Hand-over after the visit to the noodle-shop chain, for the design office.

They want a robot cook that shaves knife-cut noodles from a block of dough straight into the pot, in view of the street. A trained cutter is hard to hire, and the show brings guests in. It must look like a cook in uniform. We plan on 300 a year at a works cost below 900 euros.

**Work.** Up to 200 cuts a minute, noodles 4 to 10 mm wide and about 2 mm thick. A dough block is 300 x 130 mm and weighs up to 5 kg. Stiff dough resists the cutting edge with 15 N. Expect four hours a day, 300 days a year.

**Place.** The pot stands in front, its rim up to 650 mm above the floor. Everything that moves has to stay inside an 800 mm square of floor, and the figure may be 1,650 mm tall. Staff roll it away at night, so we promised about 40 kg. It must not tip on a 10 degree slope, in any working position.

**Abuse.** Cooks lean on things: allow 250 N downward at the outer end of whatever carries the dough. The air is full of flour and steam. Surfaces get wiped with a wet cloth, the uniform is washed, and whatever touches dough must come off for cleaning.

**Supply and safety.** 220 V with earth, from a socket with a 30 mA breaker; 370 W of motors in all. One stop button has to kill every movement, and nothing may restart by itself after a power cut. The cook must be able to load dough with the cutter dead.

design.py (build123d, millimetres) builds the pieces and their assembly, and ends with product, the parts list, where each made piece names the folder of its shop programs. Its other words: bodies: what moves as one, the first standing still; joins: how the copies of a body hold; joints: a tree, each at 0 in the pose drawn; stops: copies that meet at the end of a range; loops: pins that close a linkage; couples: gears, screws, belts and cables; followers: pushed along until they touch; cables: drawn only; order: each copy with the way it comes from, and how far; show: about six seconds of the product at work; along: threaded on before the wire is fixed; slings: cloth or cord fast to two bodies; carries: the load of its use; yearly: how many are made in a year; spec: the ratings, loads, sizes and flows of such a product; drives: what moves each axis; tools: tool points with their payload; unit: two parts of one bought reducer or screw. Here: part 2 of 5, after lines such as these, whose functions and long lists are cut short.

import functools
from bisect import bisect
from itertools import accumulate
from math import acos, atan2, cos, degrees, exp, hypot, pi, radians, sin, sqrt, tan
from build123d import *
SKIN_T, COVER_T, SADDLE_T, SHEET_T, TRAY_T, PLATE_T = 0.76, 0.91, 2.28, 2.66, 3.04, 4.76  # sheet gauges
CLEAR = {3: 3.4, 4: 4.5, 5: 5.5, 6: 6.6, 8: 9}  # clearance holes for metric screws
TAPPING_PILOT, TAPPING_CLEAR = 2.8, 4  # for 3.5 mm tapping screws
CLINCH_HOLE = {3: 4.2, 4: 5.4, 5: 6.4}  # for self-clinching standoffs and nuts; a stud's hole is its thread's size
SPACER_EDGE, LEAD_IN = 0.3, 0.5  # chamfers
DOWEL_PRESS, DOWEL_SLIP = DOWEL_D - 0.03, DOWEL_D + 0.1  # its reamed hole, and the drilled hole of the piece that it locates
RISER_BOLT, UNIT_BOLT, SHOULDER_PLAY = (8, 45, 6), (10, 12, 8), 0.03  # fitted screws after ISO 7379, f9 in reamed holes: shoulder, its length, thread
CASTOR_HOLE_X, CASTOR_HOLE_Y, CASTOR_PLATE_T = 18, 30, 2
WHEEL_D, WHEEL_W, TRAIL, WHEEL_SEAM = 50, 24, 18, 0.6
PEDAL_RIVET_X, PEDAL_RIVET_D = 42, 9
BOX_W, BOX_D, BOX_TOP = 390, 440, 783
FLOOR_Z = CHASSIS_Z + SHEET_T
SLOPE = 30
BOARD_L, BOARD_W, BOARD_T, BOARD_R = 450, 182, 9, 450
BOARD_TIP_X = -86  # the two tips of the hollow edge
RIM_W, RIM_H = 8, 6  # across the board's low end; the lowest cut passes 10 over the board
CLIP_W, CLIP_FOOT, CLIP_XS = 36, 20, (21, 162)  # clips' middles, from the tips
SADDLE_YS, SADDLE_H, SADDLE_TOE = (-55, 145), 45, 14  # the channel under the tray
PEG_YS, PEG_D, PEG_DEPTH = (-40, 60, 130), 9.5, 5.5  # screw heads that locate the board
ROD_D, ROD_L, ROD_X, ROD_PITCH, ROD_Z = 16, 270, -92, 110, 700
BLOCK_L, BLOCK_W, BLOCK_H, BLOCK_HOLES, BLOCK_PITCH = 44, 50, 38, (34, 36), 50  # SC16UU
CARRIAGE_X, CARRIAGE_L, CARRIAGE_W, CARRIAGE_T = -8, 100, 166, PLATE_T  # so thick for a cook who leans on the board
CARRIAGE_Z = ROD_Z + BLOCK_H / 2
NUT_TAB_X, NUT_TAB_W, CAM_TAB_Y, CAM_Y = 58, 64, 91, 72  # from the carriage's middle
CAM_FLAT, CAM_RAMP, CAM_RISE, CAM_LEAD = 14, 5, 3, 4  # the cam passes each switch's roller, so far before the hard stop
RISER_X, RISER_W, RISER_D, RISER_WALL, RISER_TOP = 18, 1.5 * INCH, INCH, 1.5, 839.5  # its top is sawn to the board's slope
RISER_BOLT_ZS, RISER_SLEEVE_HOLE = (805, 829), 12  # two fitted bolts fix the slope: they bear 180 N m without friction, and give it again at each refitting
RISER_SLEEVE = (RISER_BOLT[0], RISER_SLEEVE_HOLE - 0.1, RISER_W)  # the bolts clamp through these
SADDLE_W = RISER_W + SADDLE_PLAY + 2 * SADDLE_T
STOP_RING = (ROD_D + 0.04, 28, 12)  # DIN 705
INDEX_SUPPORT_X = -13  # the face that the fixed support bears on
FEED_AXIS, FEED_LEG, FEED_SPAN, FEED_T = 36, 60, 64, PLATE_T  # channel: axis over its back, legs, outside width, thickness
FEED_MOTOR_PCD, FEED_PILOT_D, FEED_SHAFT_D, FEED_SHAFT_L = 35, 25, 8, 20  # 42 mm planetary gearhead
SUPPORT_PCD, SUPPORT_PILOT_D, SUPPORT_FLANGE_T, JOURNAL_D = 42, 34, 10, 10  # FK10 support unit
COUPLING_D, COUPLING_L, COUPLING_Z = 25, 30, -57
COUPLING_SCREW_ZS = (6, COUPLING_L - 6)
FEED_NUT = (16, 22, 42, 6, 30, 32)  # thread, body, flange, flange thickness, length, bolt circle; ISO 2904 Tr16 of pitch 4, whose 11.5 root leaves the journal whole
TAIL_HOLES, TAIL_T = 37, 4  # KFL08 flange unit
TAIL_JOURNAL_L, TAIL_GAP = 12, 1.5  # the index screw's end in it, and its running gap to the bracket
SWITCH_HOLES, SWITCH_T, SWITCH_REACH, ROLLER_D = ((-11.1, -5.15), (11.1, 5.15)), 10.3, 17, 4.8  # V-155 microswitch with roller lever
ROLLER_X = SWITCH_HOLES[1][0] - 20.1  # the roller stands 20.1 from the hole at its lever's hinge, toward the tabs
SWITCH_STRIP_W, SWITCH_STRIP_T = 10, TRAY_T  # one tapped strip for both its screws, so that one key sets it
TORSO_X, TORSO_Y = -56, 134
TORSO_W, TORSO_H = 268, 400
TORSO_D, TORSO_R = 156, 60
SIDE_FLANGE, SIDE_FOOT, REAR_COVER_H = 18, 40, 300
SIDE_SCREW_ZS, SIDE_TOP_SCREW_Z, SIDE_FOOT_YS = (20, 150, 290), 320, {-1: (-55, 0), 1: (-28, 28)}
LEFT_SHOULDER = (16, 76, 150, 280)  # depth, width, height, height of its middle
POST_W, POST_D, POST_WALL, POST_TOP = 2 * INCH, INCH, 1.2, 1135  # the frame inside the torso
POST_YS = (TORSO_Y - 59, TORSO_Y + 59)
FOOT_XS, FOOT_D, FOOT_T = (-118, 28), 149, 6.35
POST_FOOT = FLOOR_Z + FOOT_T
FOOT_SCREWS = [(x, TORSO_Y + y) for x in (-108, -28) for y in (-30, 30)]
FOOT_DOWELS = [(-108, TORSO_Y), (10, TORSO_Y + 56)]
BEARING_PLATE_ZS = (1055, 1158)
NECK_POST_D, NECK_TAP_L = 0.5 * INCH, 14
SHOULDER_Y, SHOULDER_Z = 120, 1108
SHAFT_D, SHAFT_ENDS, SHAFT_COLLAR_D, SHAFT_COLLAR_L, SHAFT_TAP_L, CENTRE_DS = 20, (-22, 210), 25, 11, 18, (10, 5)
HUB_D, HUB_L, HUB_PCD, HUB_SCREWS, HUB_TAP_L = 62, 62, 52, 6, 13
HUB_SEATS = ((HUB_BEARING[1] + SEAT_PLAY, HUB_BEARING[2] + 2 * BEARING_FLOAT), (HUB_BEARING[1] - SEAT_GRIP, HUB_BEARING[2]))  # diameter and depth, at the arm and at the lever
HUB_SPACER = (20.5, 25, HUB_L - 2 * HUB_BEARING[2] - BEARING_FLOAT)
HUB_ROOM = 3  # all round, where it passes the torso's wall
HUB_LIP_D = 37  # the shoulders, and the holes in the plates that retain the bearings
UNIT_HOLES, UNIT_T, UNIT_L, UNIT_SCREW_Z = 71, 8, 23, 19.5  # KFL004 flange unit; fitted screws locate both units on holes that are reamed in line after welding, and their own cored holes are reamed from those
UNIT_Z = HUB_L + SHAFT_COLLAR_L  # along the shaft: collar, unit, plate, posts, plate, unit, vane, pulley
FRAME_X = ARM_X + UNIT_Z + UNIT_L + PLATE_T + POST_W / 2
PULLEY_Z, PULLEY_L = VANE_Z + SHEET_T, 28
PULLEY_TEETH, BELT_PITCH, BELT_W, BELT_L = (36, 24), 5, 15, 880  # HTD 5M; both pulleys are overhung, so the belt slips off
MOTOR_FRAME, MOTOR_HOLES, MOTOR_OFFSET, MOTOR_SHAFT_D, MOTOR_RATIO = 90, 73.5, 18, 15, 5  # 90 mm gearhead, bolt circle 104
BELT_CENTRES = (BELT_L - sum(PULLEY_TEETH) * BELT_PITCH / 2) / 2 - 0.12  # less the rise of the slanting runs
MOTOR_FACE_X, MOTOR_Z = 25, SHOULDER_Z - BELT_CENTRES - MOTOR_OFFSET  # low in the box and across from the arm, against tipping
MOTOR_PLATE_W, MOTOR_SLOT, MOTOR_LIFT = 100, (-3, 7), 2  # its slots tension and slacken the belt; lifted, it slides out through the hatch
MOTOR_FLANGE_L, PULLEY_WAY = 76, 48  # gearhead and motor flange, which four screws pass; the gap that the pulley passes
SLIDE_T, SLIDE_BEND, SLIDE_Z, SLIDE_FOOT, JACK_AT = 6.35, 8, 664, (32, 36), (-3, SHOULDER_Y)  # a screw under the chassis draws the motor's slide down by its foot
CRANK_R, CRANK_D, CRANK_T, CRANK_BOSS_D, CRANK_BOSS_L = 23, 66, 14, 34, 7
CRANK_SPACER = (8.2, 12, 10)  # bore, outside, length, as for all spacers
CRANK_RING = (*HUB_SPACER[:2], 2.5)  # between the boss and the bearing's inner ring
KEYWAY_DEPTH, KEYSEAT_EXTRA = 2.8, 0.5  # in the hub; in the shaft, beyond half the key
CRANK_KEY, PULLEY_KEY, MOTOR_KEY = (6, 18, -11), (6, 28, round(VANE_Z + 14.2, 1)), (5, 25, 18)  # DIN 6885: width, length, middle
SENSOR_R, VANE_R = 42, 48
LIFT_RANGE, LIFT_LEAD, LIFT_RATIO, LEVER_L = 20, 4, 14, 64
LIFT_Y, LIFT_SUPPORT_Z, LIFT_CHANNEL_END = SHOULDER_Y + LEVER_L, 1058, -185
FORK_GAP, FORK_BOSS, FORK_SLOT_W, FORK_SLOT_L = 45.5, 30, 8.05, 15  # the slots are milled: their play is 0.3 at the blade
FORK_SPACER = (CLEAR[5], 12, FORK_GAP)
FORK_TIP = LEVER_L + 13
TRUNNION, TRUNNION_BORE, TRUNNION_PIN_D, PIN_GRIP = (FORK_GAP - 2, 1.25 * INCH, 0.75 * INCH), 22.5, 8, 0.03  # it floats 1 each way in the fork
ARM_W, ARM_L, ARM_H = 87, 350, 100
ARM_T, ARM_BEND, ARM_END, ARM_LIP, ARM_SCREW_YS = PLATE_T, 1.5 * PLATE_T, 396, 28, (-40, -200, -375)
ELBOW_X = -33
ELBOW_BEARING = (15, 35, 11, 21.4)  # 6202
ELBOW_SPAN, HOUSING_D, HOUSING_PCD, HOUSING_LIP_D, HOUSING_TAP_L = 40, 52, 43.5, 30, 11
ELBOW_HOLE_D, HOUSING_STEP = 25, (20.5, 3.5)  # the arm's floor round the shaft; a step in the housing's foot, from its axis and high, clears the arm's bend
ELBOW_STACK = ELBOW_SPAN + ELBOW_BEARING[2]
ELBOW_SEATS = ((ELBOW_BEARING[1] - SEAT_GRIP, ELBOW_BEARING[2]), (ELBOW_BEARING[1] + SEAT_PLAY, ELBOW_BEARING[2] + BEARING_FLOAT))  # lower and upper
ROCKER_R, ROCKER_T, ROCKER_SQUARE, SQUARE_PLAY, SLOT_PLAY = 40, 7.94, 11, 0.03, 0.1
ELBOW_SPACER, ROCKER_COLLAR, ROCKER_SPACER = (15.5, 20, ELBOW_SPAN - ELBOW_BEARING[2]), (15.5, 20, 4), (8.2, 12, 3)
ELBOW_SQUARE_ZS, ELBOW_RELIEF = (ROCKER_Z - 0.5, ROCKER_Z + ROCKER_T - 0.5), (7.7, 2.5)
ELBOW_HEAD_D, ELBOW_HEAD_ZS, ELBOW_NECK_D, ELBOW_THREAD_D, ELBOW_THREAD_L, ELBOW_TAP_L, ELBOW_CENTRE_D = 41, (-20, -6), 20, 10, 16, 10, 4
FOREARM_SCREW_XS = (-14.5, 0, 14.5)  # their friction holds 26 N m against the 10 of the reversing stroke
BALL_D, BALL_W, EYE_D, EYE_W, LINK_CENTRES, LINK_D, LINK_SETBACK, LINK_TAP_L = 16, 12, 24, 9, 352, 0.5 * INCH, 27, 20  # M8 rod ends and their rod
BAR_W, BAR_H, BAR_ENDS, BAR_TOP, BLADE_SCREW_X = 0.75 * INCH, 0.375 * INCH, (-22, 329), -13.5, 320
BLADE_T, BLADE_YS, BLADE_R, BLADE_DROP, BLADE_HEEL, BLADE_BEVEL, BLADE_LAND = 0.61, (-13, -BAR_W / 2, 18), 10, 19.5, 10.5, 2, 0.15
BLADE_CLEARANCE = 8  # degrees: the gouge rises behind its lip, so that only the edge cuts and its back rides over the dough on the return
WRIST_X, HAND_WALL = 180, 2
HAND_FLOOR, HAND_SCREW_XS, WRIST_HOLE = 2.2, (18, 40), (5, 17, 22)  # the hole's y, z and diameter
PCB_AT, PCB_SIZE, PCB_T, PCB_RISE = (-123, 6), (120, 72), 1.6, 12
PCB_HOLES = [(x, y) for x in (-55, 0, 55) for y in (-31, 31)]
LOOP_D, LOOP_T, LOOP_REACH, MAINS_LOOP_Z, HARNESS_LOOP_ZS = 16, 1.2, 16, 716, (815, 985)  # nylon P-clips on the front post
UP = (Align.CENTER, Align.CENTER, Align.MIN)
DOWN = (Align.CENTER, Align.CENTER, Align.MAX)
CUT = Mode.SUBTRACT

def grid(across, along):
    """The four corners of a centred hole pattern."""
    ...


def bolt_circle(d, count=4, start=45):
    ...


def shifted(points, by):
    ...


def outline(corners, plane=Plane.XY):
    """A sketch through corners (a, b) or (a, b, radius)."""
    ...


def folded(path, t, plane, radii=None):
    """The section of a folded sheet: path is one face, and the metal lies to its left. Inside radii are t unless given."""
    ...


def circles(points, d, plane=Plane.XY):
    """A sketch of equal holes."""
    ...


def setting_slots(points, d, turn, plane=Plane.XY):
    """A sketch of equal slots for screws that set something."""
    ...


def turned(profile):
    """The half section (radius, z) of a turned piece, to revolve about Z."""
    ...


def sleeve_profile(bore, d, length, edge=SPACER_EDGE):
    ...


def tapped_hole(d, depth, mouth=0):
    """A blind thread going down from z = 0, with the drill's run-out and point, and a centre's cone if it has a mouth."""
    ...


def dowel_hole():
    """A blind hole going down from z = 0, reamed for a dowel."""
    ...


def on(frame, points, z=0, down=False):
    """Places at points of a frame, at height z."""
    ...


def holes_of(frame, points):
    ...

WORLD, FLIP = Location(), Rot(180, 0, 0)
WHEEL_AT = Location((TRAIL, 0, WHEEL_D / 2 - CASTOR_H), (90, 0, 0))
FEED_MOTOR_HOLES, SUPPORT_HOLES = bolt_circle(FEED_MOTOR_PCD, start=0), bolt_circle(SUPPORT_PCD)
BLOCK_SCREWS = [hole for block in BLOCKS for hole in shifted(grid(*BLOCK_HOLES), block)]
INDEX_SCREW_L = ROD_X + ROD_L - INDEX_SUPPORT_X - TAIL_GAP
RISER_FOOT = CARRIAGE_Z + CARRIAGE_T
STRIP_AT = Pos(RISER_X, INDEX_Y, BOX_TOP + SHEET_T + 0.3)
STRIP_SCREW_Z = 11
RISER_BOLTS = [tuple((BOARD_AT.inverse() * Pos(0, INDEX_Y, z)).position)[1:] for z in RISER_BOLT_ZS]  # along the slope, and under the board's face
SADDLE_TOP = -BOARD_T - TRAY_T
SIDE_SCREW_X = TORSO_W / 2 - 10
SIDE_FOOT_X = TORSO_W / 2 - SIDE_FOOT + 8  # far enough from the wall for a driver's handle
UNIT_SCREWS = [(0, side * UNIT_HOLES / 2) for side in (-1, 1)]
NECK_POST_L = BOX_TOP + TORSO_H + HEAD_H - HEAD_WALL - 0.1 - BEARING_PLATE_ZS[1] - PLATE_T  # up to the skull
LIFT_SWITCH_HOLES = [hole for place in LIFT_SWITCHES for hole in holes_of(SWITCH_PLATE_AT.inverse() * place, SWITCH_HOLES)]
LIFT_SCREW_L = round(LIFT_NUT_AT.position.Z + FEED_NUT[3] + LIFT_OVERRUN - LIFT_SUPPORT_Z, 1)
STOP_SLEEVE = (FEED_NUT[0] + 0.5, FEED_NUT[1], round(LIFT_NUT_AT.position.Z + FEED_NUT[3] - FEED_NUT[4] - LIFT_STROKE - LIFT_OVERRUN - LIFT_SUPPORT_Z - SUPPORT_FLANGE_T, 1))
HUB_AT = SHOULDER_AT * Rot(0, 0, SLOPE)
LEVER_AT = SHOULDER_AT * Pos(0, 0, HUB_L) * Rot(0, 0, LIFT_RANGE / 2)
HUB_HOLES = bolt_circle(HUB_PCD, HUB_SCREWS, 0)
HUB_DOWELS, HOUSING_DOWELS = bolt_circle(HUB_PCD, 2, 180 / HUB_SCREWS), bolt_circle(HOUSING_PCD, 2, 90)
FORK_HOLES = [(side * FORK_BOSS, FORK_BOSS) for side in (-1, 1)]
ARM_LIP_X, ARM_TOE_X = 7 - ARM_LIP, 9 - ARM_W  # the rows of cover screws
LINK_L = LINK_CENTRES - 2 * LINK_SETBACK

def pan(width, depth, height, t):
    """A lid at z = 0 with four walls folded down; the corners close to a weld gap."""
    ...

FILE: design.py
def make_carriage():
    axis, t, cam_z = FLOOR_Z + FEED_AXIS - CARRIAGE_Z, CARRIAGE_T, FLOOR_Z + (SWITCH_T - CARRIAGE_T) / 2 - CARRIAGE_Z
    half = CAM_FLAT / 2 + CAM_RAMP
    with BuildPart() as carriage:
        with BuildSketch():
            RectangleRounded(CARRIAGE_L, CARRIAGE_W, 5)
        extrude(amount=t)
        extrude(folded([(NUT_TAB_X, axis - FEED_NUT[2] / 2), (NUT_TAB_X, t), (0, t)], t, Plane.XZ), NUT_TAB_W / 2, both=True)  # for the nut
        extrude(folded([(CAM_Y, cam_z), (CAM_TAB_Y, cam_z), (CAM_TAB_Y, t), (0, t)], t, Plane.YZ), half, both=True)  # its foot is the cam
        for side in (-1, 1):
            extrude(outline([(side * CAM_FLAT / 2, CAM_Y), (side * half, CAM_Y), (side * half, CAM_Y + CAM_RISE)], Plane.XY.offset(cam_z)), t, mode=CUT)
        extrude(circles(BLOCK_SCREWS, CLEAR[5]), t, mode=CUT)
        extrude(circles([(INDEX_SUPPORT_X + COUPLING_Z + COUPLING_SCREW_ZS[1] - CARRIAGE_X, 0)], 8), t, mode=CUT)  # passes a key to the coupling
        for points, d in (([(0, 0)], FEED_NUT[1] + 0.3), (bolt_circle(FEED_NUT[5]), 4)):
            extrude(circles(shifted(points, (0, axis)), d, Plane.YZ.offset(NUT_TAB_X)), -t, mode=CUT)
    return carriage.part


def tube_section(width, depth, wall, plane=Plane.XY):
    with BuildSketch(plane) as section:
        RectangleRounded(width, depth, 1.5 * wall)
        RectangleRounded(width - 2 * wall, depth - 2 * wall, 0.5 * wall, mode=CUT)
    return section.sketch


def make_riser():
    with BuildPart() as riser:
        extrude(tube_section(RISER_W, RISER_D, RISER_WALL), RISER_TOP - RISER_FOOT + RISER_D)
        split(bisect_by=Plane(Location((0, 0, RISER_TOP - RISER_FOOT), (SLOPE, 0, 0))), keep=Keep.BOTTOM)
        extrude(circles([(0, z - RISER_FOOT) for z in RISER_BOLT_ZS], RISER_SLEEVE_HOLE, Plane.YZ), RISER_W, both=True, mode=CUT)
        extrude(circles([(0, STRIP_AT.position.Z + STRIP_SCREW_Z - RISER_FOOT)], TAPPING_PILOT, Plane.XZ), RISER_D, mode=CUT)
    return riser.part


def make_riser_sleeve():
    return spacer(*RISER_SLEEVE)


def make_saddle():
    half, (y0, y1) = SADDLE_W / 2, SADDLE_YS
    bolt_y = RISER_BOLTS[0][0]
    low, toe = SADDLE_TOP - SADDLE_H, SADDLE_TOP - SADDLE_TOE
    with BuildPart() as saddle:
        extrude(folded([(half, low), (half, SADDLE_TOP), (-half, SADDLE_TOP), (-half, low)], SADDLE_T, Plane.XZ.offset(-y0)), y0 - y1)
        extrude(outline([(y0, 0), (y0, toe), (bolt_y - 16, low), (bolt_y + 26, low), (y1, toe), (y1, 0)], Plane.YZ), 2 * half, both=True, mode=Mode.INTERSECT)
        extrude(circles(RISER_BOLTS, RISER_BOLT[0], Plane.YZ), 2 * half, both=True, mode=CUT)  # reamed in line after folding
        extrude(circles([(0, y) for y in PEG_YS], CLEAR[5]), low, mode=CUT)
    return saddle.part


# ================================================================ dough board
def crescent():
    """Two equal arcs, a board's width apart."""
    with BuildSketch() as sketch:
        with BuildLine():
            tips = [(BOARD_TIP_X + x, y * BOARD_L / 2) for x, y in ((0, -1), (BOARD_W, -1), (BOARD_W, 1), (0, 1))]
            Line(tips[0], tips[1])
            RadiusArc(tips[1], tips[2], -BOARD_R)
            Line(tips[2], tips[3])
            RadiusArc(tips[3], tips[0], BOARD_R)
        make_face()
        fillet(sketch.vertices(), 1.5)
    return sketch.sketch


def make_dough_board():
    with BuildPart() as board:
        extrude(crescent(), BOARD_T, dir=(0, 0, -1))
        extrude(circles([(RISER_X, y) for y in PEG_YS], PEG_D, Plane.XY.offset(-BOARD_T)), PEG_DEPTH, mode=CUT)
    return board.part


def make_dough_rim():
    """Glued across the board's low end, under the lowest cut, to keep the dough out of the pot."""
    with BuildPart() as rim:
        extrude(crescent(), RIM_H, dir=(0, 0, 1))
        with Locations((0, RIM_W - BOARD_L / 2)):
            Box(2 * BOARD_L, BOARD_L, 2 * RIM_H, align=(Align.CENTER, Align.MIN, Align.CENTER), mode=CUT)
    return rim.part


def make_tray():
    with BuildPart() as tray:
        extrude(crescent(), TRAY_T, dir=(0, 0, 1))
        extrude(circles([(RISER_X, y) for y in PEG_YS], CLEAR[5]), TRAY_T, mode=CUT)
    return tray.part


def make_board_clip():
    back = 0.3 + COVER_T
    with BuildPart() as clip:
        extrude(folded([(-CLIP_FOOT, -COVER_T), (back + 0.4, -COVER_T), (back + 0.4, TRAY_T + BOARD_T)], COVER_T, Plane.YZ), CLIP_W / 2, both=True)
    return clip.part


# ================================================================ torso frame
def make_foot_plate():
    with BuildPart() as plate:
        with BuildSketch():
            with Locations((sum(FOOT_XS) / 2, TORSO_Y)):
                RectangleRounded(FOOT_XS[1] - FOOT_XS[0], FOOT_D, 3)
            with Locations((FRAME_X + 4, TORSO_Y)):
                RectangleRounded(POST_W, 66, 10, mode=CUT)
        extrude(amount=FOOT_T)
        for points, d in ((FOOT_SCREWS, 6), (FOOT_DOWELS, DOWEL_SLIP), ([JACK_AT], CLEAR[6])):  # the first are M6
            extrude(circles(points, d), FOOT_T, mode=CUT)
    return plate.part


def make_rear_post():
    with BuildPart() as post:
        extrude(tube_section(POST_W, POST_D, POST_WALL), POST_TOP - POST_FOOT)
    return post.part


def make_front_post():
    with BuildPart() as post:
        add(make_rear_post())
        for zs, side in (([MAINS_LOOP_Z], 1), (HARNESS_LOOP_ZS, -1)):  # for the cable clips
            extrude(circles([(0, z - POST_FOOT) for z in zs], TAPPING_PILOT, Plane.YZ), side * POST_W, mode=CUT)
    return post.part


def bearing_plate(tail):
    """Its outline about the main shaft, with the tail's corners in place of the rear lower one."""
    y0, y1 = (y - SHOULDER_Y for y in POST_YS)
    z0, z1 = (z - SHOULDER_Z for z in BEARING_PLATE_ZS)
    with BuildPart() as plate:
        extrude(outline([(y0 - 4, z0, 3), *(tail or [(y1 + 4, z0, 3)]), (y1 + 4, z1 - 26), (y1 - 24, z1), (y0 + 24, z1), (y0 - 4, z1 - 26)]), PLATE_T)
        for points, d in (([(0, 0)], 30), (UNIT_SCREWS, UNIT_BOLT[0])):
            extrude(circles(points, d), PLATE_T, mode=CUT)
    return plate.part


def make_outer_bearing_plate():  # its tail carries the lift channel
    front, rear, low, z0 = LEVER_L - FEED_AXIS - 5, LEVER_L + FEED_LEG - FEED_AXIS + 1, LIFT_SUPPORT_Z - FEED_SPAN - 5 - SHOULDER_Z, BEARING_PLATE_ZS[0] - SHOULDER_Z
    return bearing_plate([(front, z0, 10), (front, low, 3), (rear, low, 3), (rear, z0 + 8), (POST_YS[1] - SHOULDER_Y + 4, z0 + 20)])


def make_inner_bearing_plate():
    with BuildPart() as plate:
        add(bearing_plate(()))
        extrude(circles([(SENSOR_R, 0)], 8.4), PLATE_T, mode=CUT)
    return plate.part


def make_motor_plate():
    """About the gearhead's middle, with X upward."""
    foot, half, (down, up) = POST_FOOT - MOTOR_Z, MOTOR_PLATE_W / 2, MOTOR_SLOT
    top = MOTOR_HOLES / 2 + up + 9
    with BuildPart() as plate:
        with BuildSketch():
            add(outline([(foot, -half), (top, -half, 5), (top, half, 5), (foot, half)]))
            with Locations(*shifted(grid(MOTOR_HOLES, MOTOR_HOLES), ((down + up) / 2, 0))):
                SlotCenterToCenter(up - down, CLEAR[6], mode=CUT)
            with Locations((MOTOR_OFFSET + down + top / 2, 0)):
                SlotCenterToCenter(top, PULLEY_WAY, mode=CUT)
        extrude(amount=PLATE_T)
    return plate.part


def make_motor_slide():
    """The nut plate of the cutting motor's four screws, about the gearhead's middle with X upward; the jack screw pulls on its foot."""
    foot, half, (reach, wide) = SLIDE_Z - MOTOR_Z, MOTOR_FRAME / 2, SLIDE_FOOT
    heel = foot + SLIDE_BEND + SLIDE_T
    with BuildPart() as slide:
        with BuildSketch():
            add(outline([(heel, -half, 3), (half, -half, 5), (half, half, 5), (heel, half, 3)]))
            with Locations((half / 2, 0)):
                SlotCenterToCenter(half, PULLEY_WAY, mode=CUT)
        extrude(amount=SLIDE_T)
        extrude(folded([(foot, reach), (foot, 0), (heel + 1, 0)], SLIDE_T, Plane.XZ, [SLIDE_BEND]), wide / 2, both=True)
        extrude(circles(grid(MOTOR_HOLES, MOTOR_HOLES), 6), SLIDE_T, mode=CUT)  # M6
        extrude(circles([(0, MOTOR_FACE_X - PLATE_T - JACK_AT[0])], 6, Plane.YZ.offset(foot)), SLIDE_T, mode=CUT)  # M6
    return slide.part


def make_switch_plate():
    half, top = max(y for y, _ in LIFT_SWITCH_HOLES) + 4.5, max(z for _, z in LIFT_SWITCH_HOLES) + 8
    with BuildPart() as plate:
        extrude(outline([(-half, 0), (half, 0), (half, top / 2, 3), (8, top, 3), (-half, top, 3)]), SHEET_T)  # cut back under the torso's round top
        extrude(setting_slots(LIFT_SWITCH_HOLES, CLEAR[3], 90), SHEET_T, mode=CUT)
    return plate.part


def make_switch_strip():
    (x0, y0), (x1, y1) = SWITCH_HOLES
    with BuildPart() as strip:
        with BuildSketch():
            SlotCenterToCenter(hypot(x1 - x0, y1 - y0), SWITCH_STRIP_W, rotation=degrees(atan2(y1 - y0, x1 - x0)))
        extrude(amount=SWITCH_STRIP_T)
        extrude(circles(SWITCH_HOLES, 3), SWITCH_STRIP_T, mode=CUT)  # M3
    return strip.part


def make_neck_plate():
    with BuildPart() as plate:
        with BuildSketch():
            RectangleRounded(POST_W + 2 * PLATE_T + 6, 44, 3)
        extrude(amount=PLATE_T)
    return plate.part


def make_neck_post():
    with BuildPart() as post:
        Cylinder(NECK_POST_D / 2, NECK_POST_L, align=UP)
        add(Pos(0, 0, NECK_POST_L) * tapped_hole(6, NECK_TAP_L), mode=CUT)
    return post.part


# ================================================================ torso shell, under the jacket
def make_torso_shell():
    half = TORSO_D / 2
    with BuildPart() as shell:
        extrude(folded([(half, REAR_COVER_H), (half, TORSO_H), (-half, TORSO_H), (-half, 0)], SKIN_T, Plane.YZ, [TORSO_R - SKIN_T] * 2), TORSO_W / 2, both=True)
        extrude(circles([(0, 0)], NECK_POST_D + 2), TORSO_H, mode=CUT)
        extrude(circles([(side * SIDE_SCREW_X, z) for side in (-1, 1) for z in SIDE_SCREW_ZS], TAPPING_CLEAR, Plane.XZ), half, mode=CUT)
        extrude(circles([(side * SIDE_SCREW_X, SIDE_TOP_SCREW_Z) for side in (-1, 1)], TAPPING_CLEAR, Plane.XZ), -half, mode=CUT)
    return shell.part


def make_rear_cover():
    with BuildPart() as cover:
        with BuildSketch():
            with Locations((0, REAR_COVER_H / 2)):
                RectangleRounded(TORSO_W, REAR_COVER_H - 1, 2)
        extrude(amount=SKIN_T)
        extrude(circles([(side * SIDE_SCREW_X, z) for side in (-1, 1) for z in SIDE_SCREW_ZS], TAPPING_CLEAR), SKIN_T, mode=CUT)
    return cover.part


def torso_side(side):
    """The outer face lies at x = 0, and the flanges point into the torso."""
    half, top, r, t = TORSO_D / 2 - SKIN_T, TORSO_H - SKIN_T, TORSO_R - SKIN_T, COVER_T
    inward, shoulder = -side * SIDE_FLANGE, TORSO_H - TORSO_R
    screw_x = side * (SIDE_SCREW_X - TORSO_W / 2)
    with BuildPart() as part:
        extrude(outline([(2 * t - half, 2 * t), (half - 2 * t, 2 * t), (half - 2 * t, shoulder - 3), (half, shoulder - 3), (half, top, r), (-half, top, r), (-half, shoulder - 3), (2 * t - half, shoulder - 3)], Plane.YZ), -side * t)
        extrude(folded([(inward, -half), (0, -half), (0, half), (inward, half)][::side], t, Plane.XY.offset(5)), shoulder - 10)
        extrude(folded([(-side * SIDE_FOOT, 0), (0, 0), (0, 10)][::side], t, Plane.XZ), half - 6, both=True)
        extrude(circles([(screw_x, z) for z in SIDE_SCREW_ZS], TAPPING_PILOT, Plane.XZ), half, both=True, mode=CUT)
        extrude(circles([(screw_x, SIDE_TOP_SCREW_Z)], TAPPING_PILOT, Plane.XZ), -half, mode=CUT)
        extrude(circles([(side * (SIDE_FOOT_X - TORSO_W / 2), y) for y in SIDE_FOOT_YS[side]], TAPPING_CLEAR), t, mode=CUT)
        if side < 0:
            extrude(circles([(SHOULDER_Y - TORSO_Y, SHOULDER_Z - BOX_TOP)], HUB_D + 2 * HUB_ROOM, Plane.YZ), t, mode=CUT)
    return part.part


def make_right_side():
    return torso_side(-1)


def make_left_side():
    return torso_side(1)


def make_left_shoulder():
    depth, width, height, _ = LEFT_SHOULDER
    return pan(width, height, depth, COVER_T)


# ================================================================ cutting drive
def keyseat(key, d):
    """A DIN 6885 keyseat toward +X in a shaft of d along Z."""
    width, length, middle = key
    with BuildSketch(Plane.YZ.offset(d / 2 - width / 2 - KEYSEAT_EXTRA)) as seat:
        with Locations((0, middle)):
            SlotOverall(length, width, rotation=90)
    return seat.sketch


def make_main_shaft():
    r, collar, centre, (z0, z1) = SHAFT_D / 2, SHAFT_COLLAR_D / 2, CENTRE_DS[1] / 2, SHAFT_ENDS
    with BuildPart() as shaft:
        revolve(turned([(0, z0), (r - 1, z0), (r, z0 + 1), (r, HUB_L), (collar, HUB_L), (collar, UNIT_Z), (r, UNIT_Z), (r, z1 - 1), (r - 1, z1), (centre, z1), (0, z1 - centre * sqrt(3))]), Axis.Z)
        for key in (CRANK_KEY, PULLEY_KEY):
            extrude(keyseat(key, SHAFT_D), r, mode=CUT)
        add(Pos(0, 0, z0) * FLIP * tapped_hole(8, SHAFT_TAP_L, CENTRE_DS[0]), mode=CUT)
    return shaft.part


def make_crank():
    r, big, boss, back, edge = SHAFT_D / 2, CRANK_D / 2, CRANK_BOSS_D / 2, -CRANK_BOSS_L - CRANK_T, LEAD_IN
    with BuildPart() as crank:
        revolve(turned([(r + edge, 0), (boss, 0), (boss, -CRANK_BOSS_L), (big - edge, -CRANK_BOSS_L), (big, -CRANK_BOSS_L - edge), (big, back + edge), (big - edge, back), (r, back), (r, -edge)]), Axis.Z)
        Box(r + KEYWAY_DEPTH, CRANK_KEY[0], -back, align=(Align.MAX, Align.CENTER, Align.MAX), mode=CUT)  # keyway
        extrude(circles([(CRANK_R, 0)], 8), back, mode=CUT)  # M8, the crank pin
    return crank.part


def spacer(bore, d, length):
    with BuildPart() as part:
        revolve(sleeve_profile(bore, d, length), Axis.Z)
    return part.part


def make_crank_ring():
    return spacer(*CRANK_RING)


def make_crank_spacer():
    return spacer(*CRANK_SPACER)


def make_rocker_spacer():
    return spacer(*ROCKER_SPACER)


def make_vane():
    """Keyed to the main shaft; it passes the sensor while the blade is at the rear end of its stroke."""
    with BuildPart() as vane:
        with BuildSketch():
            Circle(17)
            with Locations(Rot(0, 0, -SLOPE) * Pos(VANE_R / 2, 0)):
                RectangleRounded(VANE_R - 2, 18, 3)
            Circle(SHAFT_D / 2 + 0.15, mode=CUT)
            Rectangle(SHAFT_D / 2 + KEYWAY_DEPTH + 0.2, PULLEY_KEY[0] + 0.3, align=(Align.MIN, Align.CENTER), mode=CUT)
        extrude(amount=SHEET_T)
    return vane.part


def make_connecting_rod():
    with BuildPart() as rod:
        Cylinder(LINK_D / 2, LINK_L, align=UP)
        with Locations(FLIP, Pos(0, 0, LINK_L)):
            add(tapped_hole(8, LINK_TAP_L), mode=CUT)
    return rod.part


def make_rocker():
    lean = (15 - 10) / ROCKER_R
    with BuildPart() as rocker:
        with BuildSketch():
            Circle(15)
            with Locations((-ROCKER_R, 0)):
                Circle(10)
            add(outline([(x - r * lean, side * r * sqrt(1 - lean**2)) for x, r, side in ((0, 15, -1), (0, 15, 1), (-ROCKER_R, 10, 1), (-ROCKER_R, 10, -1))]))
            Rectangle(ROCKER_SQUARE, ROCKER_SQUARE, mode=CUT)
        extrude(amount=ROCKER_T)
        extrude(circles([(-ROCKER_R, 0)], 8), ROCKER_T, mode=CUT)  # M8
    return rocker.part

def make_elbow_shaft():
    head, neck, r, thread, centre = (d / 2 for d in (ELBOW_HEAD_D, ELBOW_NECK_D, ELBOW_BEARING[0], ELBOW_THREAD_D, ELBOW_CENTRE_D))
    (z0, z1), (square, step), (relief_d, relief_l) = ELBOW_HEAD_ZS, ELBOW_SQUARE_ZS, ELBOW_RELIEF
    end = step + ELBOW_THREAD_L
    with BuildPart() as shaft:
        revolve(turned([(0, z0), (head - LEAD_IN, z0), (head, z0 + LEAD_IN), (head, z1), (neck, z1), (neck, ARM_T), (r, ARM_T), (r, step - LEAD_IN), (r - LEAD_IN, step), (relief_d / 2, step), (relief_d / 2, step + relief_l),
                        (thread, step + relief_l), (thread, end - 1), (thread - 1, end), (centre, end), (0, end - centre * sqrt(3))]), Axis.Z)
        with BuildSketch(Plane.XY.offset(square)):  # the square that drives it
            Circle(2 * r)
            Rectangle(ROCKER_SQUARE - SQUARE_PLAY, ROCKER_SQUARE - SQUARE_PLAY, mode=CUT)
        extrude(amount=step - square, mode=CUT)
        with Locations((0, 0, BAR_TOP)):
            Box(2 * ELBOW_HEAD_D, BAR_W + SLOT_PLAY, BAR_H, align=DOWN, mode=CUT)  # the slot that drives the forearm
        add(Pos(0, 0, BAR_TOP) * FLIP * tapped_hole(6, ELBOW_TAP_L), mode=CUT)
        extrude(circles([(x, 0) for x in FOREARM_SCREW_XS if x], 6, Plane.XY.offset(BAR_TOP)), z1 - BAR_TOP, mode=CUT)  # M6, through the head
    return shaft.part


def housing_profile(seats, shoulder_d, d, length):
    """A sleeve with a bearing seat (diameter, depth) and its lead-in at each end."""
    big, edge = d / 2, LEAD_IN
    first, second = ([(shoulder_d / 2, deep), (seat / 2, deep), (seat / 2, edge), (seat / 2 + edge, 0), (big - edge, 0), (big, edge)] for seat, deep in seats)
    return turned(first + [(r, length - z) for r, z in second[::-1]])


def make_elbow_housing():
    with BuildPart() as housing:
        revolve(housing_profile(ELBOW_SEATS, HOUSING_LIP_D, HOUSING_D, ELBOW_STACK), Axis.Z)
        with Locations(*on(WORLD, bolt_circle(HOUSING_PCD), 0, True)):
            add(tapped_hole(4, HOUSING_TAP_L), mode=CUT)
        with Locations(*on(WORLD, HOUSING_DOWELS, 0, True)):
            add(dowel_hole(), mode=CUT)
        with Locations((HOUSING_STEP[0], 0)):
            Box(HOUSING_D, HOUSING_D, HOUSING_STEP[1], align=(Align.MIN, Align.CENTER, Align.MIN), mode=CUT)
    return housing.part


def make_elbow_spacer():
    return spacer(*ELBOW_SPACER)


def make_rocker_collar():
    return spacer(*ROCKER_COLLAR)


# ================================================================ arm lift
def make_hub():
    with BuildPart() as hub:
        revolve(housing_profile(HUB_SEATS, HUB_LIP_D, HUB_D, HUB_L), Axis.Z)
        with Locations(*on(WORLD, HUB_HOLES, 0, True), *on(WORLD, HUB_HOLES, HUB_L)):
            add(tapped_hole(5, HUB_TAP_L), mode=CUT)
        with Locations(*on(WORLD, HUB_DOWELS, 0, True), *on(WORLD, HUB_DOWELS, HUB_L)):
            add(dowel_hole(), mode=CUT)
    return hub.part


def make_hub_spacer():
    return spacer(*HUB_SPACER)


def fork_plate(heel, slot_w):
    """A prong of the lift lever, along Y, with the slot for a trunnion pin."""
    with BuildSketch() as plate:
        add(outline([*heel, (FORK_BOSS + 11, FORK_BOSS + 6, 8), (13, FORK_TIP, 3), (-13, FORK_TIP, 3), (-FORK_BOSS - 11, FORK_BOSS + 6, 8)]))
        with Locations((0, FORK_TIP)):
            SlotCenterToCenter(2 * FORK_SLOT_L, slot_w, rotation=90, mode=CUT)
    return plate.sketch


def make_lift_lever(slot_w=FORK_SLOT_W):
    on_hub = LEVER_AT.inverse() * HUB_AT
    with BuildPart() as lever:
        extrude(fork_plate([(-33, -34, 30), (33, -34, 30)], slot_w), PLATE_T)
        for points, d in (([(0, 0)], HUB_LIP_D), (holes_of(on_hub, HUB_HOLES), CLEAR[5]), (holes_of(on_hub, HUB_DOWELS), DOWEL_SLIP), (FORK_HOLES, CLEAR[5])):
            extrude(circles(points, d), PLATE_T, mode=CUT)
    return lever.part


def make_lever_cheek(slot_w=FORK_SLOT_W):
    with BuildPart() as cheek:
        extrude(fork_plate([(-FORK_BOSS - 9, FORK_BOSS - 9, 3), (FORK_BOSS + 9, FORK_BOSS - 9, 3)], slot_w), PLATE_T)
        for points, d in (([(0, 0)], HUB_D + 3), (FORK_HOLES, 5)):
            extrude(circles(points, d), PLATE_T, mode=CUT)
    return cheek.part


def make_fork_spacer():
    return spacer(*FORK_SPACER)


def make_stop_sleeve():
    """Stands round the lift screw on its support: the nut lands on it, as the hard stop of the raised arm."""
    return spacer(*STOP_SLEEVE)


def make_trunnion():
    with BuildPart() as block:
        Box(*TRUNNION)
        Cylinder(TRUNNION_BORE / 2, TRUNNION[2], mode=CUT)
        extrude(circles(bolt_circle(FEED_NUT[5]), 4), TRUNNION[2], both=True, mode=CUT)  # M4
        extrude(circles([(0, 0)], TRUNNION_PIN_D - PIN_GRIP, Plane.YZ), TRUNNION[0], both=True, mode=CUT)  # reamed, for m6 pins
    return block.part


# ================================================================ upper arm, under the sleeves
def make_arm_channel():
    """Its lower bend runs unbroken past the elbow, where the rod's reversing moment comes in."""
    r, lip_z, end = ARM_H / 2, ARM_H / 2 - SKIN_T, ARM_END - 5
    elbow, bend = (ELBOW_X, -ARM_L), ARM_T + ARM_BEND
    with BuildPart() as channel:
        extrude(folded([(1.7 - ARM_W, -r), (0, -r), (0, lip_z), (-ARM_LIP, lip_z)], ARM_T, Plane.XZ.offset(3), [ARM_BEND] * 2), end - 3)
        extrude(outline([(-5, bend - r), (0, bend - r), (0, 1 - r), (r - 1, 1 - r, r - 2), (r - 1, r - 1, r - 2), (0, r - 1), (0, lip_z - bend), (-5, lip_z - bend)], Plane.YZ), -ARM_T)  # the round shoulder
        for points, d in (([(0, 0)], HUB_LIP_D), ([(y, -x) for x, y in HUB_HOLES], CLEAR[5]), ([(y, -x) for x, y in HUB_DOWELS], DOWEL_SLIP)):
            extrude(circles(points, d, Plane.YZ), -ARM_T, mode=CUT)
        for points, d in (([elbow], ELBOW_HOLE_D), (shifted(bolt_circle(HOUSING_PCD), elbow), CLEAR[4]), (shifted(HOUSING_DOWELS, elbow), DOWEL_SLIP), ([(ARM_TOE_X, y) for y in ARM_SCREW_YS], 4)):
            extrude(circles(points, d), -r, mode=CUT)
        for points, d in (([(ARM_LIP_X, y) for y in ARM_SCREW_YS], 4), ([elbow], 28)):  # the scallop passes a socket to the elbow's nut
            extrude(circles(points, d), r, mode=CUT)
    return channel.part


def make_arm_cover():
    r = ARM_H / 2
    with BuildPart() as cover:
        extrude(folded([(-2.5, -r), (r, -r), (r, r), (-ARM_END, r), (-ARM_END, -r)], SKIN_T, Plane.YZ, [r - 1 - SKIN_T, r - 1 - SKIN_T, 2]), SKIN_T - ARM_W)
        extrude(circles([(ARM_LIP_X, y) for y in ARM_SCREW_YS], CLEAR[4]), r, mode=CUT)
    return cover.part


def make_arm_side():
    r, t, ends = ARM_H / 2, SKIN_T, (-10, 14 - ARM_END)
    with BuildPart() as side:
        extrude(outline([(-ARM_END, -r), (ends[1] - 2, -r), (ends[1] - 2, 3 - r), (ends[0] + 2, 3 - r), (ends[0] + 2, -r), (r, -r, r - 1), (r, r, r - 1), (-ARM_END, r, 2 + t)], Plane.YZ.offset(-ARM_W)), t)
        extrude(folded([(-ARM_W, 0), (-ARM_W, -r - t), (18 - ARM_W, -r - t)], t, Plane.XZ.offset(-ends[0])), ends[0] - ends[1])
        extrude(circles([(ARM_TOE_X, y) for y in ARM_SCREW_YS], CLEAR[4]), -ARM_H, mode=CUT)
    return side.part


# ================================================================ forearm and cutter
def make_forearm_bar():
    with BuildPart() as bar:
        with Locations((sum(BAR_ENDS) / 2, 0)):
            Box(BAR_ENDS[1] - BAR_ENDS[0], BAR_W, BAR_H)
        for xs, d in ((FOREARM_SCREW_XS, CLEAR[6]), ([WRIST_X + x for x in HAND_SCREW_XS], CLEAR[4]), ([BLADE_SCREW_X], 5)):
            extrude(circles([(x, 0) for x in xs], d), BAR_H, both=True, mode=CUT)
    return bar.part


def make_nut_plate():  # goes in through the wrist
    with BuildPart() as plate:
        with BuildSketch():
            with Locations((sum(HAND_SCREW_XS) / 2, 0)):
                SlotCenterToCenter(HAND_SCREW_XS[1] - HAND_SCREW_XS[0], 10)
        extrude(amount=PLATE_T)
        extrude(circles([(x, 0) for x in HAND_SCREW_XS], 4), PLATE_T, mode=CUT)  # M4
    return plate.part


LIP_AT = Pos(BLADE_HEEL + BLADE_T + BLADE_R, BLADE_YS[0], -BLADE_DROP)  # the lowest point of the edge
GOUGE_AT = LIP_AT * Rot(BLADE_CLEARANCE, 0, 0) * Pos(0, 0, BLADE_R + BLADE_T)  # on the curl's axis at the lip, with y along it


def make_blade():
    """A strip curled into a gouge; its lip leads toward -Y and is bevelled inside."""
    (lip, front, back), big, gouge = BLADE_YS, BLADE_R + BLADE_T, Plane(GOUGE_AT)
    curl = lambda y: (y, gouge.origin.Z + (y - gouge.origin.Y) * tan(radians(BLADE_CLEARANCE)))  # where the heel's wall meets it
    tail, under_bend = tuple(gouge.from_local_coords((0, back - lip, 0)))[1:], -3 * BLADE_T
    with BuildPart() as blade:
        extrude(folded([(-7, 0), (BLADE_HEEL, 0), (BLADE_HEEL, under_bend)], BLADE_T, Plane.XZ, [2 * BLADE_T]), BAR_W / 2, both=True)
        extrude(outline([curl(front), tail, (tail[0], tail[1] + 1.5), (-front, under_bend - 1), (-front, under_bend), (front, under_bend)], Plane.YZ.offset(BLADE_HEEL)), BLADE_T)
        revolve(outline([(big - BLADE_LAND, 0), (big, 0), (big, back - lip), (BLADE_R, back - lip), (BLADE_R, BLADE_BEVEL)], gouge), Axis(gouge.origin, gouge.y_dir), 180)
        extrude(outline([(BLADE_R, front - lip), (big, front - lip), (big, back - lip), (BLADE_R, back - lip)], gouge), BLADE_R)  # the free side
        extrude(circles([(0, 0)], CLEAR[5]), BLADE_T, mode=CUT)
    return blade.part


def make_controller_board():
    with BuildPart() as board:
        with BuildSketch():
            Rectangle(*PCB_SIZE)
            add(circles(PCB_HOLES, 3.2), mode=CUT)
        extrude(amount=PCB_T)
    return board.part


# ================================================================ standard fasteners and bearings
CAP_HEAD = {3: 5.5, 4: 7, 5: 8.5, 6: 10, 8: 13}
HEX_KEY = {3: 2.5, 4: 3, 5: 4, 6: 5, 8: 6}
PAN_HEAD = {3: (5.6, 2.4), 3.5: (6.65, 2.9), 4: (8, 3.1), 5: (9.5, 3.7)}
FLATS = {3: 5.5, 4: 7, 5: 8, 6: 10, 8: 13, 10: 16, 16: 24}
NUT_H = {"ISO4032": {3: 2.4, 4: 3.2, 5: 4.7, 6: 5.2, 8: 6.8}, "ISO4035": {8: 4, 16: 8}, "DIN1587": {5: 4}}
LOCK_NUT_H = {3: (2.4, 4), 4: (3.2, 5), 5: (4.7, 6.2), 6: (5.2, 7), 8: (6.8, 9.2), 10: (8.4, 11.4)}  # ISO 10511: hexagon, and in all
WASHERS = {5: (5.3, 10, 1), 6: (6.4, 12, 1.6), 8: (8.4, 16, 1.6), 10: (10.5, 20, 2)}
CLINCH_BODY = {4: 7.9, 5: 8.7}
SHOULDER_SCREWS = {8: (13, 5.5, 11), 10: (16, 7, 13)}  # ISO 7379: head across and high, length of the thread
FLANGE_NUTS = {6: (14.2, 1.1, 9.1), 8: (17.9, 1.2, 11.1)}  # DIN 6926: flange across and thick, height
WAVE_T = 0.5  # a DIN 137 spring washer, pressed flat


def hexagon(flats, z=0):
    with BuildSketch(Plane.XY.offset(z)) as sketch:
        RegularPolygon(flats / 2, 6, major_radius=False)
    return sketch.sketch


@functools.cache
def standard(name):
    """A catalogue screw, nut, washer, pin or standoff, by its name."""
    kind, size = name.split()
    d, length = (*(float(v) for v in size.lstrip("M").split("x")), 0)[:2]
    with BuildPart() as part:
        if kind in NUT_H:
            high = NUT_H[kind][d]
            extrude(hexagon(FLATS[d]), high)
            if kind == "DIN1587":
                revolve(turned([(0, 0), (0.76 * d, 0), (0.76 * d, 2 * d, 0.74 * d), (0, 2 * d)]), Axis.Z)
            Cylinder(d / 2, 1.2 * d if kind == "DIN1587" else 2 * d, align=UP, mode=CUT)
        elif kind == "ISO10511":
            extrude(hexagon(FLATS[d]), LOCK_NUT_H[d][0])
            Cylinder(0.47 * FLATS[d], LOCK_NUT_H[d][1], align=UP)
            Cylinder(d / 2, 2 * d, align=UP, mode=CUT)
        elif kind == "CLINCH":
            revolve(turned([(d / 2, -0.9), (CLINCH_HOLE[d] / 2, -0.9), (CLINCH_HOLE[d] / 2, 0), (CLINCH_BODY[d] / 2, 0), (CLINCH_BODY[d] / 2, 2), (d / 2, 2)]), Axis.Z)
        elif kind == "STUD":
            revolve(turned([(0, 0), (d / 2, 0), (d / 2, length - 0.12 * d), (0.38 * d, length), (0, length)]), Axis.Z)
        elif kind in ("ISO7089", "DIN137"):
            bore, outside, t = WASHERS[d] if kind == "ISO7089" else (*WASHERS[d][:2], WAVE_T)
            revolve(turned([(bore / 2, 0), (outside / 2, 0), (outside / 2, t), (bore / 2, t)]), Axis.Z)
        elif kind == "ISO2338":
            revolve(turned([(0, 0), (0.4 * d, 0), (d / 2, 0.1 * d), (d / 2, length - 0.1 * d), (0.4 * d, length), (0, length)]), Axis.Z)
        elif kind == "STANDOFF":
            revolve(turned([(d / 2, 0), (0.7 * d, 0), (0.7 * d, length), (d / 2, length)]), Axis.Z)
        else:
            tip = (0.1 * d, 0.8 * d) if kind == "TAPPING" else (0.38 * d, 0.12 * d)
            revolve(turned([(0, 0), (0, -length), (tip[0], -length), (d / 2, tip[1] - length), (d / 2, 0)]), Axis.Z)
            if kind == "ISO4762":
                revolve(turned([(0, 0), (CAP_HEAD[d] / 2, 0), (CAP_HEAD[d] / 2, d, 0.1 * d), (0, d)]), Axis.Z)
                extrude(hexagon(HEX_KEY[d], d), -0.55 * d, mode=CUT)
            elif kind == "ISO7380":
                big, high = (0.95 * d if d < 6 else 0.875 * d), 0.55 * d
                revolve(turned([(0, 0), (big, 0), (big, 0.15 * high), (0.78 * big, 0.7 * high, 0.4 * d), (0.42 * big, high), (0, high)]), Axis.Z)
                extrude(hexagon(0.62 * d, high), -0.33 * d, mode=CUT)
            elif kind == "ISO4017":
                extrude(hexagon(FLATS[d]), 0.665 * d)
            elif kind == "ISO4026":
                extrude(hexagon(d / 2), -0.39 * length, mode=CUT)
            else:
                big, high = PAN_HEAD[d]
                revolve(turned([(0, 0), (big / 2, 0), (big / 2, high, 0.55 * high), (0, high)]), Axis.Z)
                with Locations((0, 0, high)):
                    for turn in (0, 90):
                        Box(0.9 * d, 0.2 * d, 0.5 * high, rotation=(0, 0, turn), align=DOWN, mode=CUT)
    return part.part


def make_shoulder_screw(shoulder, length, d):
    (head, high, thread), r = SHOULDER_SCREWS[shoulder], (shoulder - SHOULDER_PLAY) / 2
    tip = -length - thread
    with BuildPart() as screw:
        revolve(turned([(0, tip), (0.38 * d, tip), (d / 2, tip + 0.12 * d), (d / 2, -length), (r - SPACER_EDGE, -length), (r, SPACER_EDGE - length), (r, 0), (head / 2, 0), (head / 2, high, 0.1 * d), (0, high)]), Axis.Z)
        extrude(hexagon(shoulder / 2, high), -0.6 * high, mode=CUT)
    return screw.part


def make_flange_nut(d):
    flange, t, high = FLANGE_NUTS[d]
    with BuildPart() as nut:
        Cylinder(flange / 2, t, align=UP)
        extrude(hexagon(FLATS[d]), d)
        Cylinder(0.47 * FLATS[d], high, align=UP)
        Cylinder(d / 2, high, align=UP, mode=CUT)
    return nut.part


def make_bearing_ring(bearing, outer):
    bore, d, width, ring = bearing
    return spacer(ring + 0.6, d, width) if outer else spacer(bore, ring, width)


def make_large_washer(bore, d, t):  # DIN 440
    return spacer(bore, d, t)


def make_key(key, d):
    with BuildPart() as part:
        extrude(keyseat(key, d), key[0])
    return part.part


# ================================================================ bought units
def make_castor_plate():
    with BuildPart() as plate:
        with BuildSketch():
            RectangleRounded(2 * CASTOR_HOLE_X + 14, 2 * CASTOR_HOLE_Y + 14, 7)
            add(circles(grid(2 * CASTOR_HOLE_X, 2 * CASTOR_HOLE_Y), 6.5), mode=CUT)
        extrude(amount=-CASTOR_PLATE_T)
        revolve(turned([(0, -1), (22, -1), (22, -7, 2), (5, -7), (5, -13.2), (8, -13.2), (8, -15), (0, -15)]), Axis.Z)  # race and king pin
    return plate.part


def make_castor_fork(braked):
    axle, half = WHEEL_AT.position.Z, WHEEL_W / 2 + 1
    with BuildPart() as fork:
        extrude(folded([(half + 2, axle - 8), (half + 2, -11), (-half - 2, -11), (-half - 2, axle - 8)], 2, Plane.YZ), 40, both=True)
        extrude(outline([(-19, -11), (-17, -20), (TRAIL - 6, axle - 8, 5), (TRAIL + 9, axle - 8, 6), (24, -11)], Plane.XZ), 20, both=True, mode=Mode.INTERSECT)
        revolve(turned([(4, -7.05), (21, -7.05), (21, -12, 2), (4, -12)]), Axis.Z)
        Cylinder(5.05, 30, mode=CUT)
        with Locations(WHEEL_AT):
            Cylinder(3, WHEEL_W + 18)
            with Locations((0, 0, -half - 4), (0, 0, half + 4)):
                Cylinder(5, 4)
        if braked:
            extrude(folded([(20, -13), (54, -13), (68, -29), (98, -25)], 2, Plane.XZ), 12, both=True)  # brake pedal
            extrude(outline([(4, -14), (34, -24, 5), (34, 24, 5), (4, 14)], Plane((68, 0, -29.2), x_dir=(30, 0, 4), z_dir=(-4, 0, 30))), 2.5)
            with Locations((PEDAL_RIVET_X, 0, -11)):
                Cone(PEDAL_RIVET_D / 2, PEDAL_RIVET_D / 3, 1.5, align=UP)  # the rivet of the brake's spring
    return fork.part


def make_castor_wheel():
    r, half = WHEEL_D / 2, WHEEL_W / 2
    with BuildPart() as wheel:
        revolve(turned([(3.05, -half - 0.8), (7, -half - 0.8), (7, 4 - half), (16, 4 - half), (17, -half), (r, -half, 7), (r, half, 7), (17, half), (16, half - 4), (7, half - 4), (7, half + 0.8), (3.05, half + 0.8)]), Axis.Z)
        revolve(turned([(r, -WHEEL_SEAM / 2), (r, WHEEL_SEAM / 2), (r - WHEEL_SEAM, 0)]), Axis.Z, mode=CUT)  # the mould's seam round the tread
    return wheel.part


def make_guide_rod():
    with BuildPart() as rod:
        revolve(sleeve_profile(8, ROD_D, ROD_L, 0.5), Axis.Z)
        with Locations((0, 0, ROD_L / 2)):
            Cylinder(5, ROD_L - 40)
    return rod.part


def make_linear_block():
    with BuildPart() as block:
        extrude(outline([(-BLOCK_W / 2, 0), (-BLOCK_W / 2, 6 - BLOCK_H), (-12, 6 - BLOCK_H), (-9, -BLOCK_H), (9, -BLOCK_H), (12, 6 - BLOCK_H), (BLOCK_W / 2, 6 - BLOCK_H), (BLOCK_W / 2, 0)], Plane.YZ), BLOCK_L / 2, both=True)
        extrude(circles([(0, -BLOCK_H / 2)], ROD_D + 0.04, Plane.YZ), BLOCK_L, both=True, mode=CUT)
        extrude(circles(grid(*BLOCK_HOLES), 5), -12, mode=CUT)
    return block.part


def make_stop_ring():
    with BuildPart() as ring:
        add(spacer(*STOP_RING))
        extrude(circles([(0, STOP_RING[2] / 2)], 6, Plane.YZ), STOP_RING[1], mode=CUT)
    return ring.part


def make_feed_motor(gear_l):
    """The face that is screwed on lies at z = 0, the gearhead, motor and encoder below it."""
    with BuildPart() as motor:
        revolve(turned([(FEED_SHAFT_D / 2 + 0.05, 2), (FEED_PILOT_D / 2, 2), (FEED_PILOT_D / 2, 0), (21, 0), (21, -gear_l), (22, -gear_l), (22, -gear_l - 66, 2), (16, -gear_l - 66), (16, -gear_l - 78, 2), (0, -gear_l - 78), (0, -10), (FEED_SHAFT_D / 2 + 0.05, -10)]), Axis.Z)
        extrude(circles(FEED_MOTOR_HOLES, 4), -9, mode=CUT)
    return motor.part


def make_feed_motor_shaft():
    with BuildPart() as shaft:
        revolve(turned([(0, -9.95), (FEED_SHAFT_D / 2, -9.95), (FEED_SHAFT_D / 2, FEED_SHAFT_L - 0.5), (FEED_SHAFT_D / 2 - 0.5, FEED_SHAFT_L), (0, FEED_SHAFT_L)]), Axis.Z)
        with Locations((FEED_SHAFT_D / 2, 0, FEED_SHAFT_L)):
            Box(2, FEED_SHAFT_D, 15, align=DOWN, mode=CUT)  # the flat
    return shaft.part


def make_coupling():
    with BuildPart() as coupling:
        revolve(sleeve_profile(FEED_SHAFT_D, COUPLING_D, COUPLING_L, 0.5), Axis.Z)
        extrude(circles([(0, z) for z in COUPLING_SCREW_ZS], 4, Plane.YZ), COUPLING_D, mode=CUT)
    return coupling.part


def make_support_housing():
    with BuildPart() as housing:
        revolve(turned([(9, SUPPORT_FLANGE_T), (26, SUPPORT_FLANGE_T), (26, 0), (SUPPORT_PILOT_D / 2, 0), (SUPPORT_PILOT_D / 2, -17), (9, -17), (9, -12), (11, -12), (11, 5), (9, 5)]), Axis.Z)
        Box(60, 42, 60, mode=Mode.INTERSECT)
        extrude(circles(SUPPORT_HOLES, CLEAR[4]), SUPPORT_FLANGE_T, mode=CUT)
        extrude(circles(SUPPORT_HOLES, 8, Plane.XY.offset(SUPPORT_FLANGE_T)), -4, mode=CUT)
    return housing.part


def make_support_sleeve():
    """The support's inner rings and its lock nut."""
    r = JOURNAL_D / 2
    with BuildPart() as inner:
        revolve(turned([(r, SUPPORT_FLANGE_T), (8, SUPPORT_FLANGE_T), (8, 4.95), (10.95, 4.95), (10.95, -11.95), (8, -11.95), (8, -25), (r, -25)]), Axis.Z)
    return inner.part


def feed_screw(profile):
    """The driven end that both feed screws share, then the profile given."""
    r, end = FEED_SHAFT_D / 2, COUPLING_Z + COUPLING_L / 2 + 1
    with BuildPart() as screw:
        revolve(turned([(0, end), (r - 0.5, end), (r, end + 0.5), (r, -26), (JOURNAL_D / 2, -26), (JOURNAL_D / 2, SUPPORT_FLANGE_T), *profile]), Axis.Z)
        with Locations((r, 0, end)):
            Box(2, FEED_SHAFT_D, 13, align=UP, mode=CUT)  # the flat
    return screw.part


def make_index_screw():
    r, end = FEED_NUT[0] / 2, INDEX_SCREW_L
    return feed_screw([(r, SUPPORT_FLANGE_T), (r, end - TAIL_JOURNAL_L), (4, end - TAIL_JOURNAL_L), (4, end - 0.5), (3.5, end), (0, end)])


def make_lift_screw():
    r, end = FEED_NUT[0] / 2, LIFT_SCREW_L
    return feed_screw([(r, SUPPORT_FLANGE_T), (r, end), (3, end), (3, end - 14), (0, end - 14)])


def make_feed_nut():
    thread, body, flange, t, length, pcd = FEED_NUT
    with BuildPart() as part:
        revolve(turned([(thread / 2 + 0.05, t), (flange / 2, t), (flange / 2, 0), (body / 2, 0), (body / 2, t - length + 0.5), (body / 2 - 0.5, t - length), (thread / 2 + 0.05, t - length)]), Axis.Z)
        extrude(circles(bolt_circle(pcd), CLEAR[4]), t, mode=CUT)
    return part.part


def flange_unit(holes, hole_d, t, d, high, ring):
    """The housing of a two-bolt flange unit, long along Y."""
    with BuildPart() as unit:
        extrude(outline([(0, -holes / 2 - 1.6 * hole_d, 0.6 * hole_d), (d / 2 + 1, 0, d / 2), (0, holes / 2 + 1.6 * hole_d, 0.6 * hole_d), (-d / 2 - 1, 0, d / 2)]), t)
        extrude(circles([(0, side * holes / 2) for side in (-1, 1)], 1.9 * hole_d), t)
        Cylinder(d / 2, high, align=UP)
        extrude(circles([(0, side * holes / 2) for side in (-1, 1)], hole_d), t, mode=CUT)
        revolve(turned([(0, 0), (ring / 2 + 0.3, 0), (ring / 2 + 0.3, 0.25 * high), (ring / 2 + 2, 0.25 * high), (ring / 2 + 2, 0.75 * high), (ring / 2 + 0.3, 0.75 * high), (ring / 2 + 0.3, high), (0, high)]), Axis.Z, mode=CUT)
    return unit.part


def unit_ring(bore, ring, high, length, screw, screw_z):
    """Its inner ring, with a tapped collar."""
    with BuildPart() as inner:
        revolve(turned([(bore / 2, 1), (ring / 2, 1), (ring / 2, 0.25 * high + 0.05), (ring / 2 + 1.95, 0.25 * high + 0.05), (ring / 2 + 1.95, 0.75 * high - 0.05), (ring / 2, 0.75 * high - 0.05), (ring / 2, length), (bore / 2, length)]), Axis.Z)
        extrude(circles([(0, screw_z)], screw, Plane.YZ), ring, mode=CUT)
    return inner.part


def make_shaft_unit():
    return flange_unit(UNIT_HOLES, UNIT_BOLT[0], UNIT_T, 52, 16, 29)


def make_shaft_unit_ring():
    return unit_ring(SHAFT_D, 29, 16, UNIT_L, 5, UNIT_SCREW_Z)


def make_tail_unit():
    return flange_unit(TAIL_HOLES, 4.8, TAIL_T, 27, 7.5, 14)


def make_tail_unit_ring():
    return unit_ring(8, 14, 7.5, 12, 3, 9.7)


def make_cutting_motor():
    with BuildPart() as motor:
        with BuildSketch():
            RectangleRounded(MOTOR_FRAME, MOTOR_FRAME, 7)
        extrude(amount=-MOTOR_FLANGE_L)
        revolve(turned([(0, -MOTOR_FLANGE_L), (44, -MOTOR_FLANGE_L), (44, -163, 6), (0, -163)]), Axis.Z)
        with Locations((MOTOR_OFFSET, 0)):
            Cylinder(18, 3, align=UP)
            Cylinder(MOTOR_SHAFT_D / 2 + 0.05, 30, mode=CUT)
        extrude(circles(grid(MOTOR_HOLES, MOTOR_HOLES), CLEAR[6]), -MOTOR_FLANGE_L, mode=CUT)
    return motor.part


def make_cutting_motor_shaft():
    r = MOTOR_SHAFT_D / 2
    with BuildPart() as shaft:
        revolve(turned([(0, -14.95), (r, -14.95), (r, 35), (r - 1, 36), (0, 36)]), Axis.Z)
        extrude(keyseat(MOTOR_KEY, MOTOR_SHAFT_D), r, mode=CUT)
    return shaft.part


def pulley_r(teeth):
    return teeth * BELT_PITCH / pi / 2 - 0.57  # HTD 5M tip radius


PULLEY_SCREW_Z = PULLEY_L - 4.5


def make_pulley(teeth, bore, key):
    r, face = pulley_r(teeth), BELT_W + 2
    with BuildPart() as pulley:
        with BuildSketch(Plane.XY.offset(1)):
            Circle(r)
            with PolarLocations(r - 0.6, teeth):
                Circle(1.55, mode=CUT)
        extrude(amount=face)
        with Locations((0, 0, 0), (0, 0, face + 1)):
            Cylinder(r + 3.5, 1, align=UP)
        with Locations((0, 0, face + 2)):
            Cylinder(bore / 2 + 9, PULLEY_L - face - 2, align=UP)
        Cylinder(bore / 2, PULLEY_L, align=UP, mode=CUT)
        Box(bore / 2 + key / 2 - 0.2, key, PULLEY_L, align=(Align.MIN, Align.CENTER, Align.MIN), mode=CUT)
        extrude(circles([(0, PULLEY_SCREW_Z)], 5, Plane.YZ), 2 * r, mode=CUT)
    return pulley.part


def make_belt():
    """Round the main shaft's pulley at the origin and the motor's along X."""
    big, small = (pulley_r(teeth) for teeth in PULLEY_TEETH)
    lean = (big - small) / BELT_CENTRES
    with BuildPart() as belt:
        for more, mode in ((1.8, Mode.ADD), (0, CUT)):
            with BuildSketch():
                Circle(big + more)
                with Locations((BELT_CENTRES, 0)):
                    Circle(small + more)
                add(outline([(x + (r + more) * lean, side * (r + more) * sqrt(1 - lean**2)) for x, r, side in ((0, big, -1), (BELT_CENTRES, small, -1), (BELT_CENTRES, small, 1), (0, big, 1))]))
            extrude(amount=BELT_W, mode=mode)
    return belt.part


def make_rod_end():
    with BuildPart() as eye:
        Cylinder(EYE_D / 2, EYE_W)
        extrude(circles([(0, 0)], 8, Plane.YZ.offset(EYE_D / 2 - 1)), 31)
        Sphere(BALL_D / 2 + 0.03, mode=CUT)
    return eye.part


def make_rod_end_ball():
    with BuildPart() as ball:
        Sphere(BALL_D / 2)
        Box(BALL_D, BALL_D, BALL_W, mode=Mode.INTERSECT)
        Cylinder(4.02, BALL_D, mode=CUT)
    return ball.part


def make_limit_switch():
    with BuildPart() as switch:
        with BuildSketch():
            RectangleRounded(28, 16, 2)
            add(circles(SWITCH_HOLES, 3.2), mode=CUT)
        extrude(amount=SWITCH_T)
        with Locations((ROLLER_X, 6, SWITCH_T / 2)):
            Box(3.2, 12, 5, mode=CUT)  # for the actuator
        with Locations((-16.5, 4, SWITCH_T / 2), (-16.5, -2, SWITCH_T / 2)):
            Box(6, 0.8, 4.8)  # tabs
    return switch.part


def make_switch_roller():
    with BuildPart() as roller:
        with Locations((0, -ROLLER_D / 2)):
            Cylinder(ROLLER_D / 2, ROLLER_D)
            Box(3, 11.5, ROLLER_D, align=(Align.CENTER, Align.MAX, Align.CENTER))
    return roller.part


def make_stroke_sensor():
    with BuildPart() as sensor:
        Cylinder(4, 45, align=DOWN)
    return sensor.part
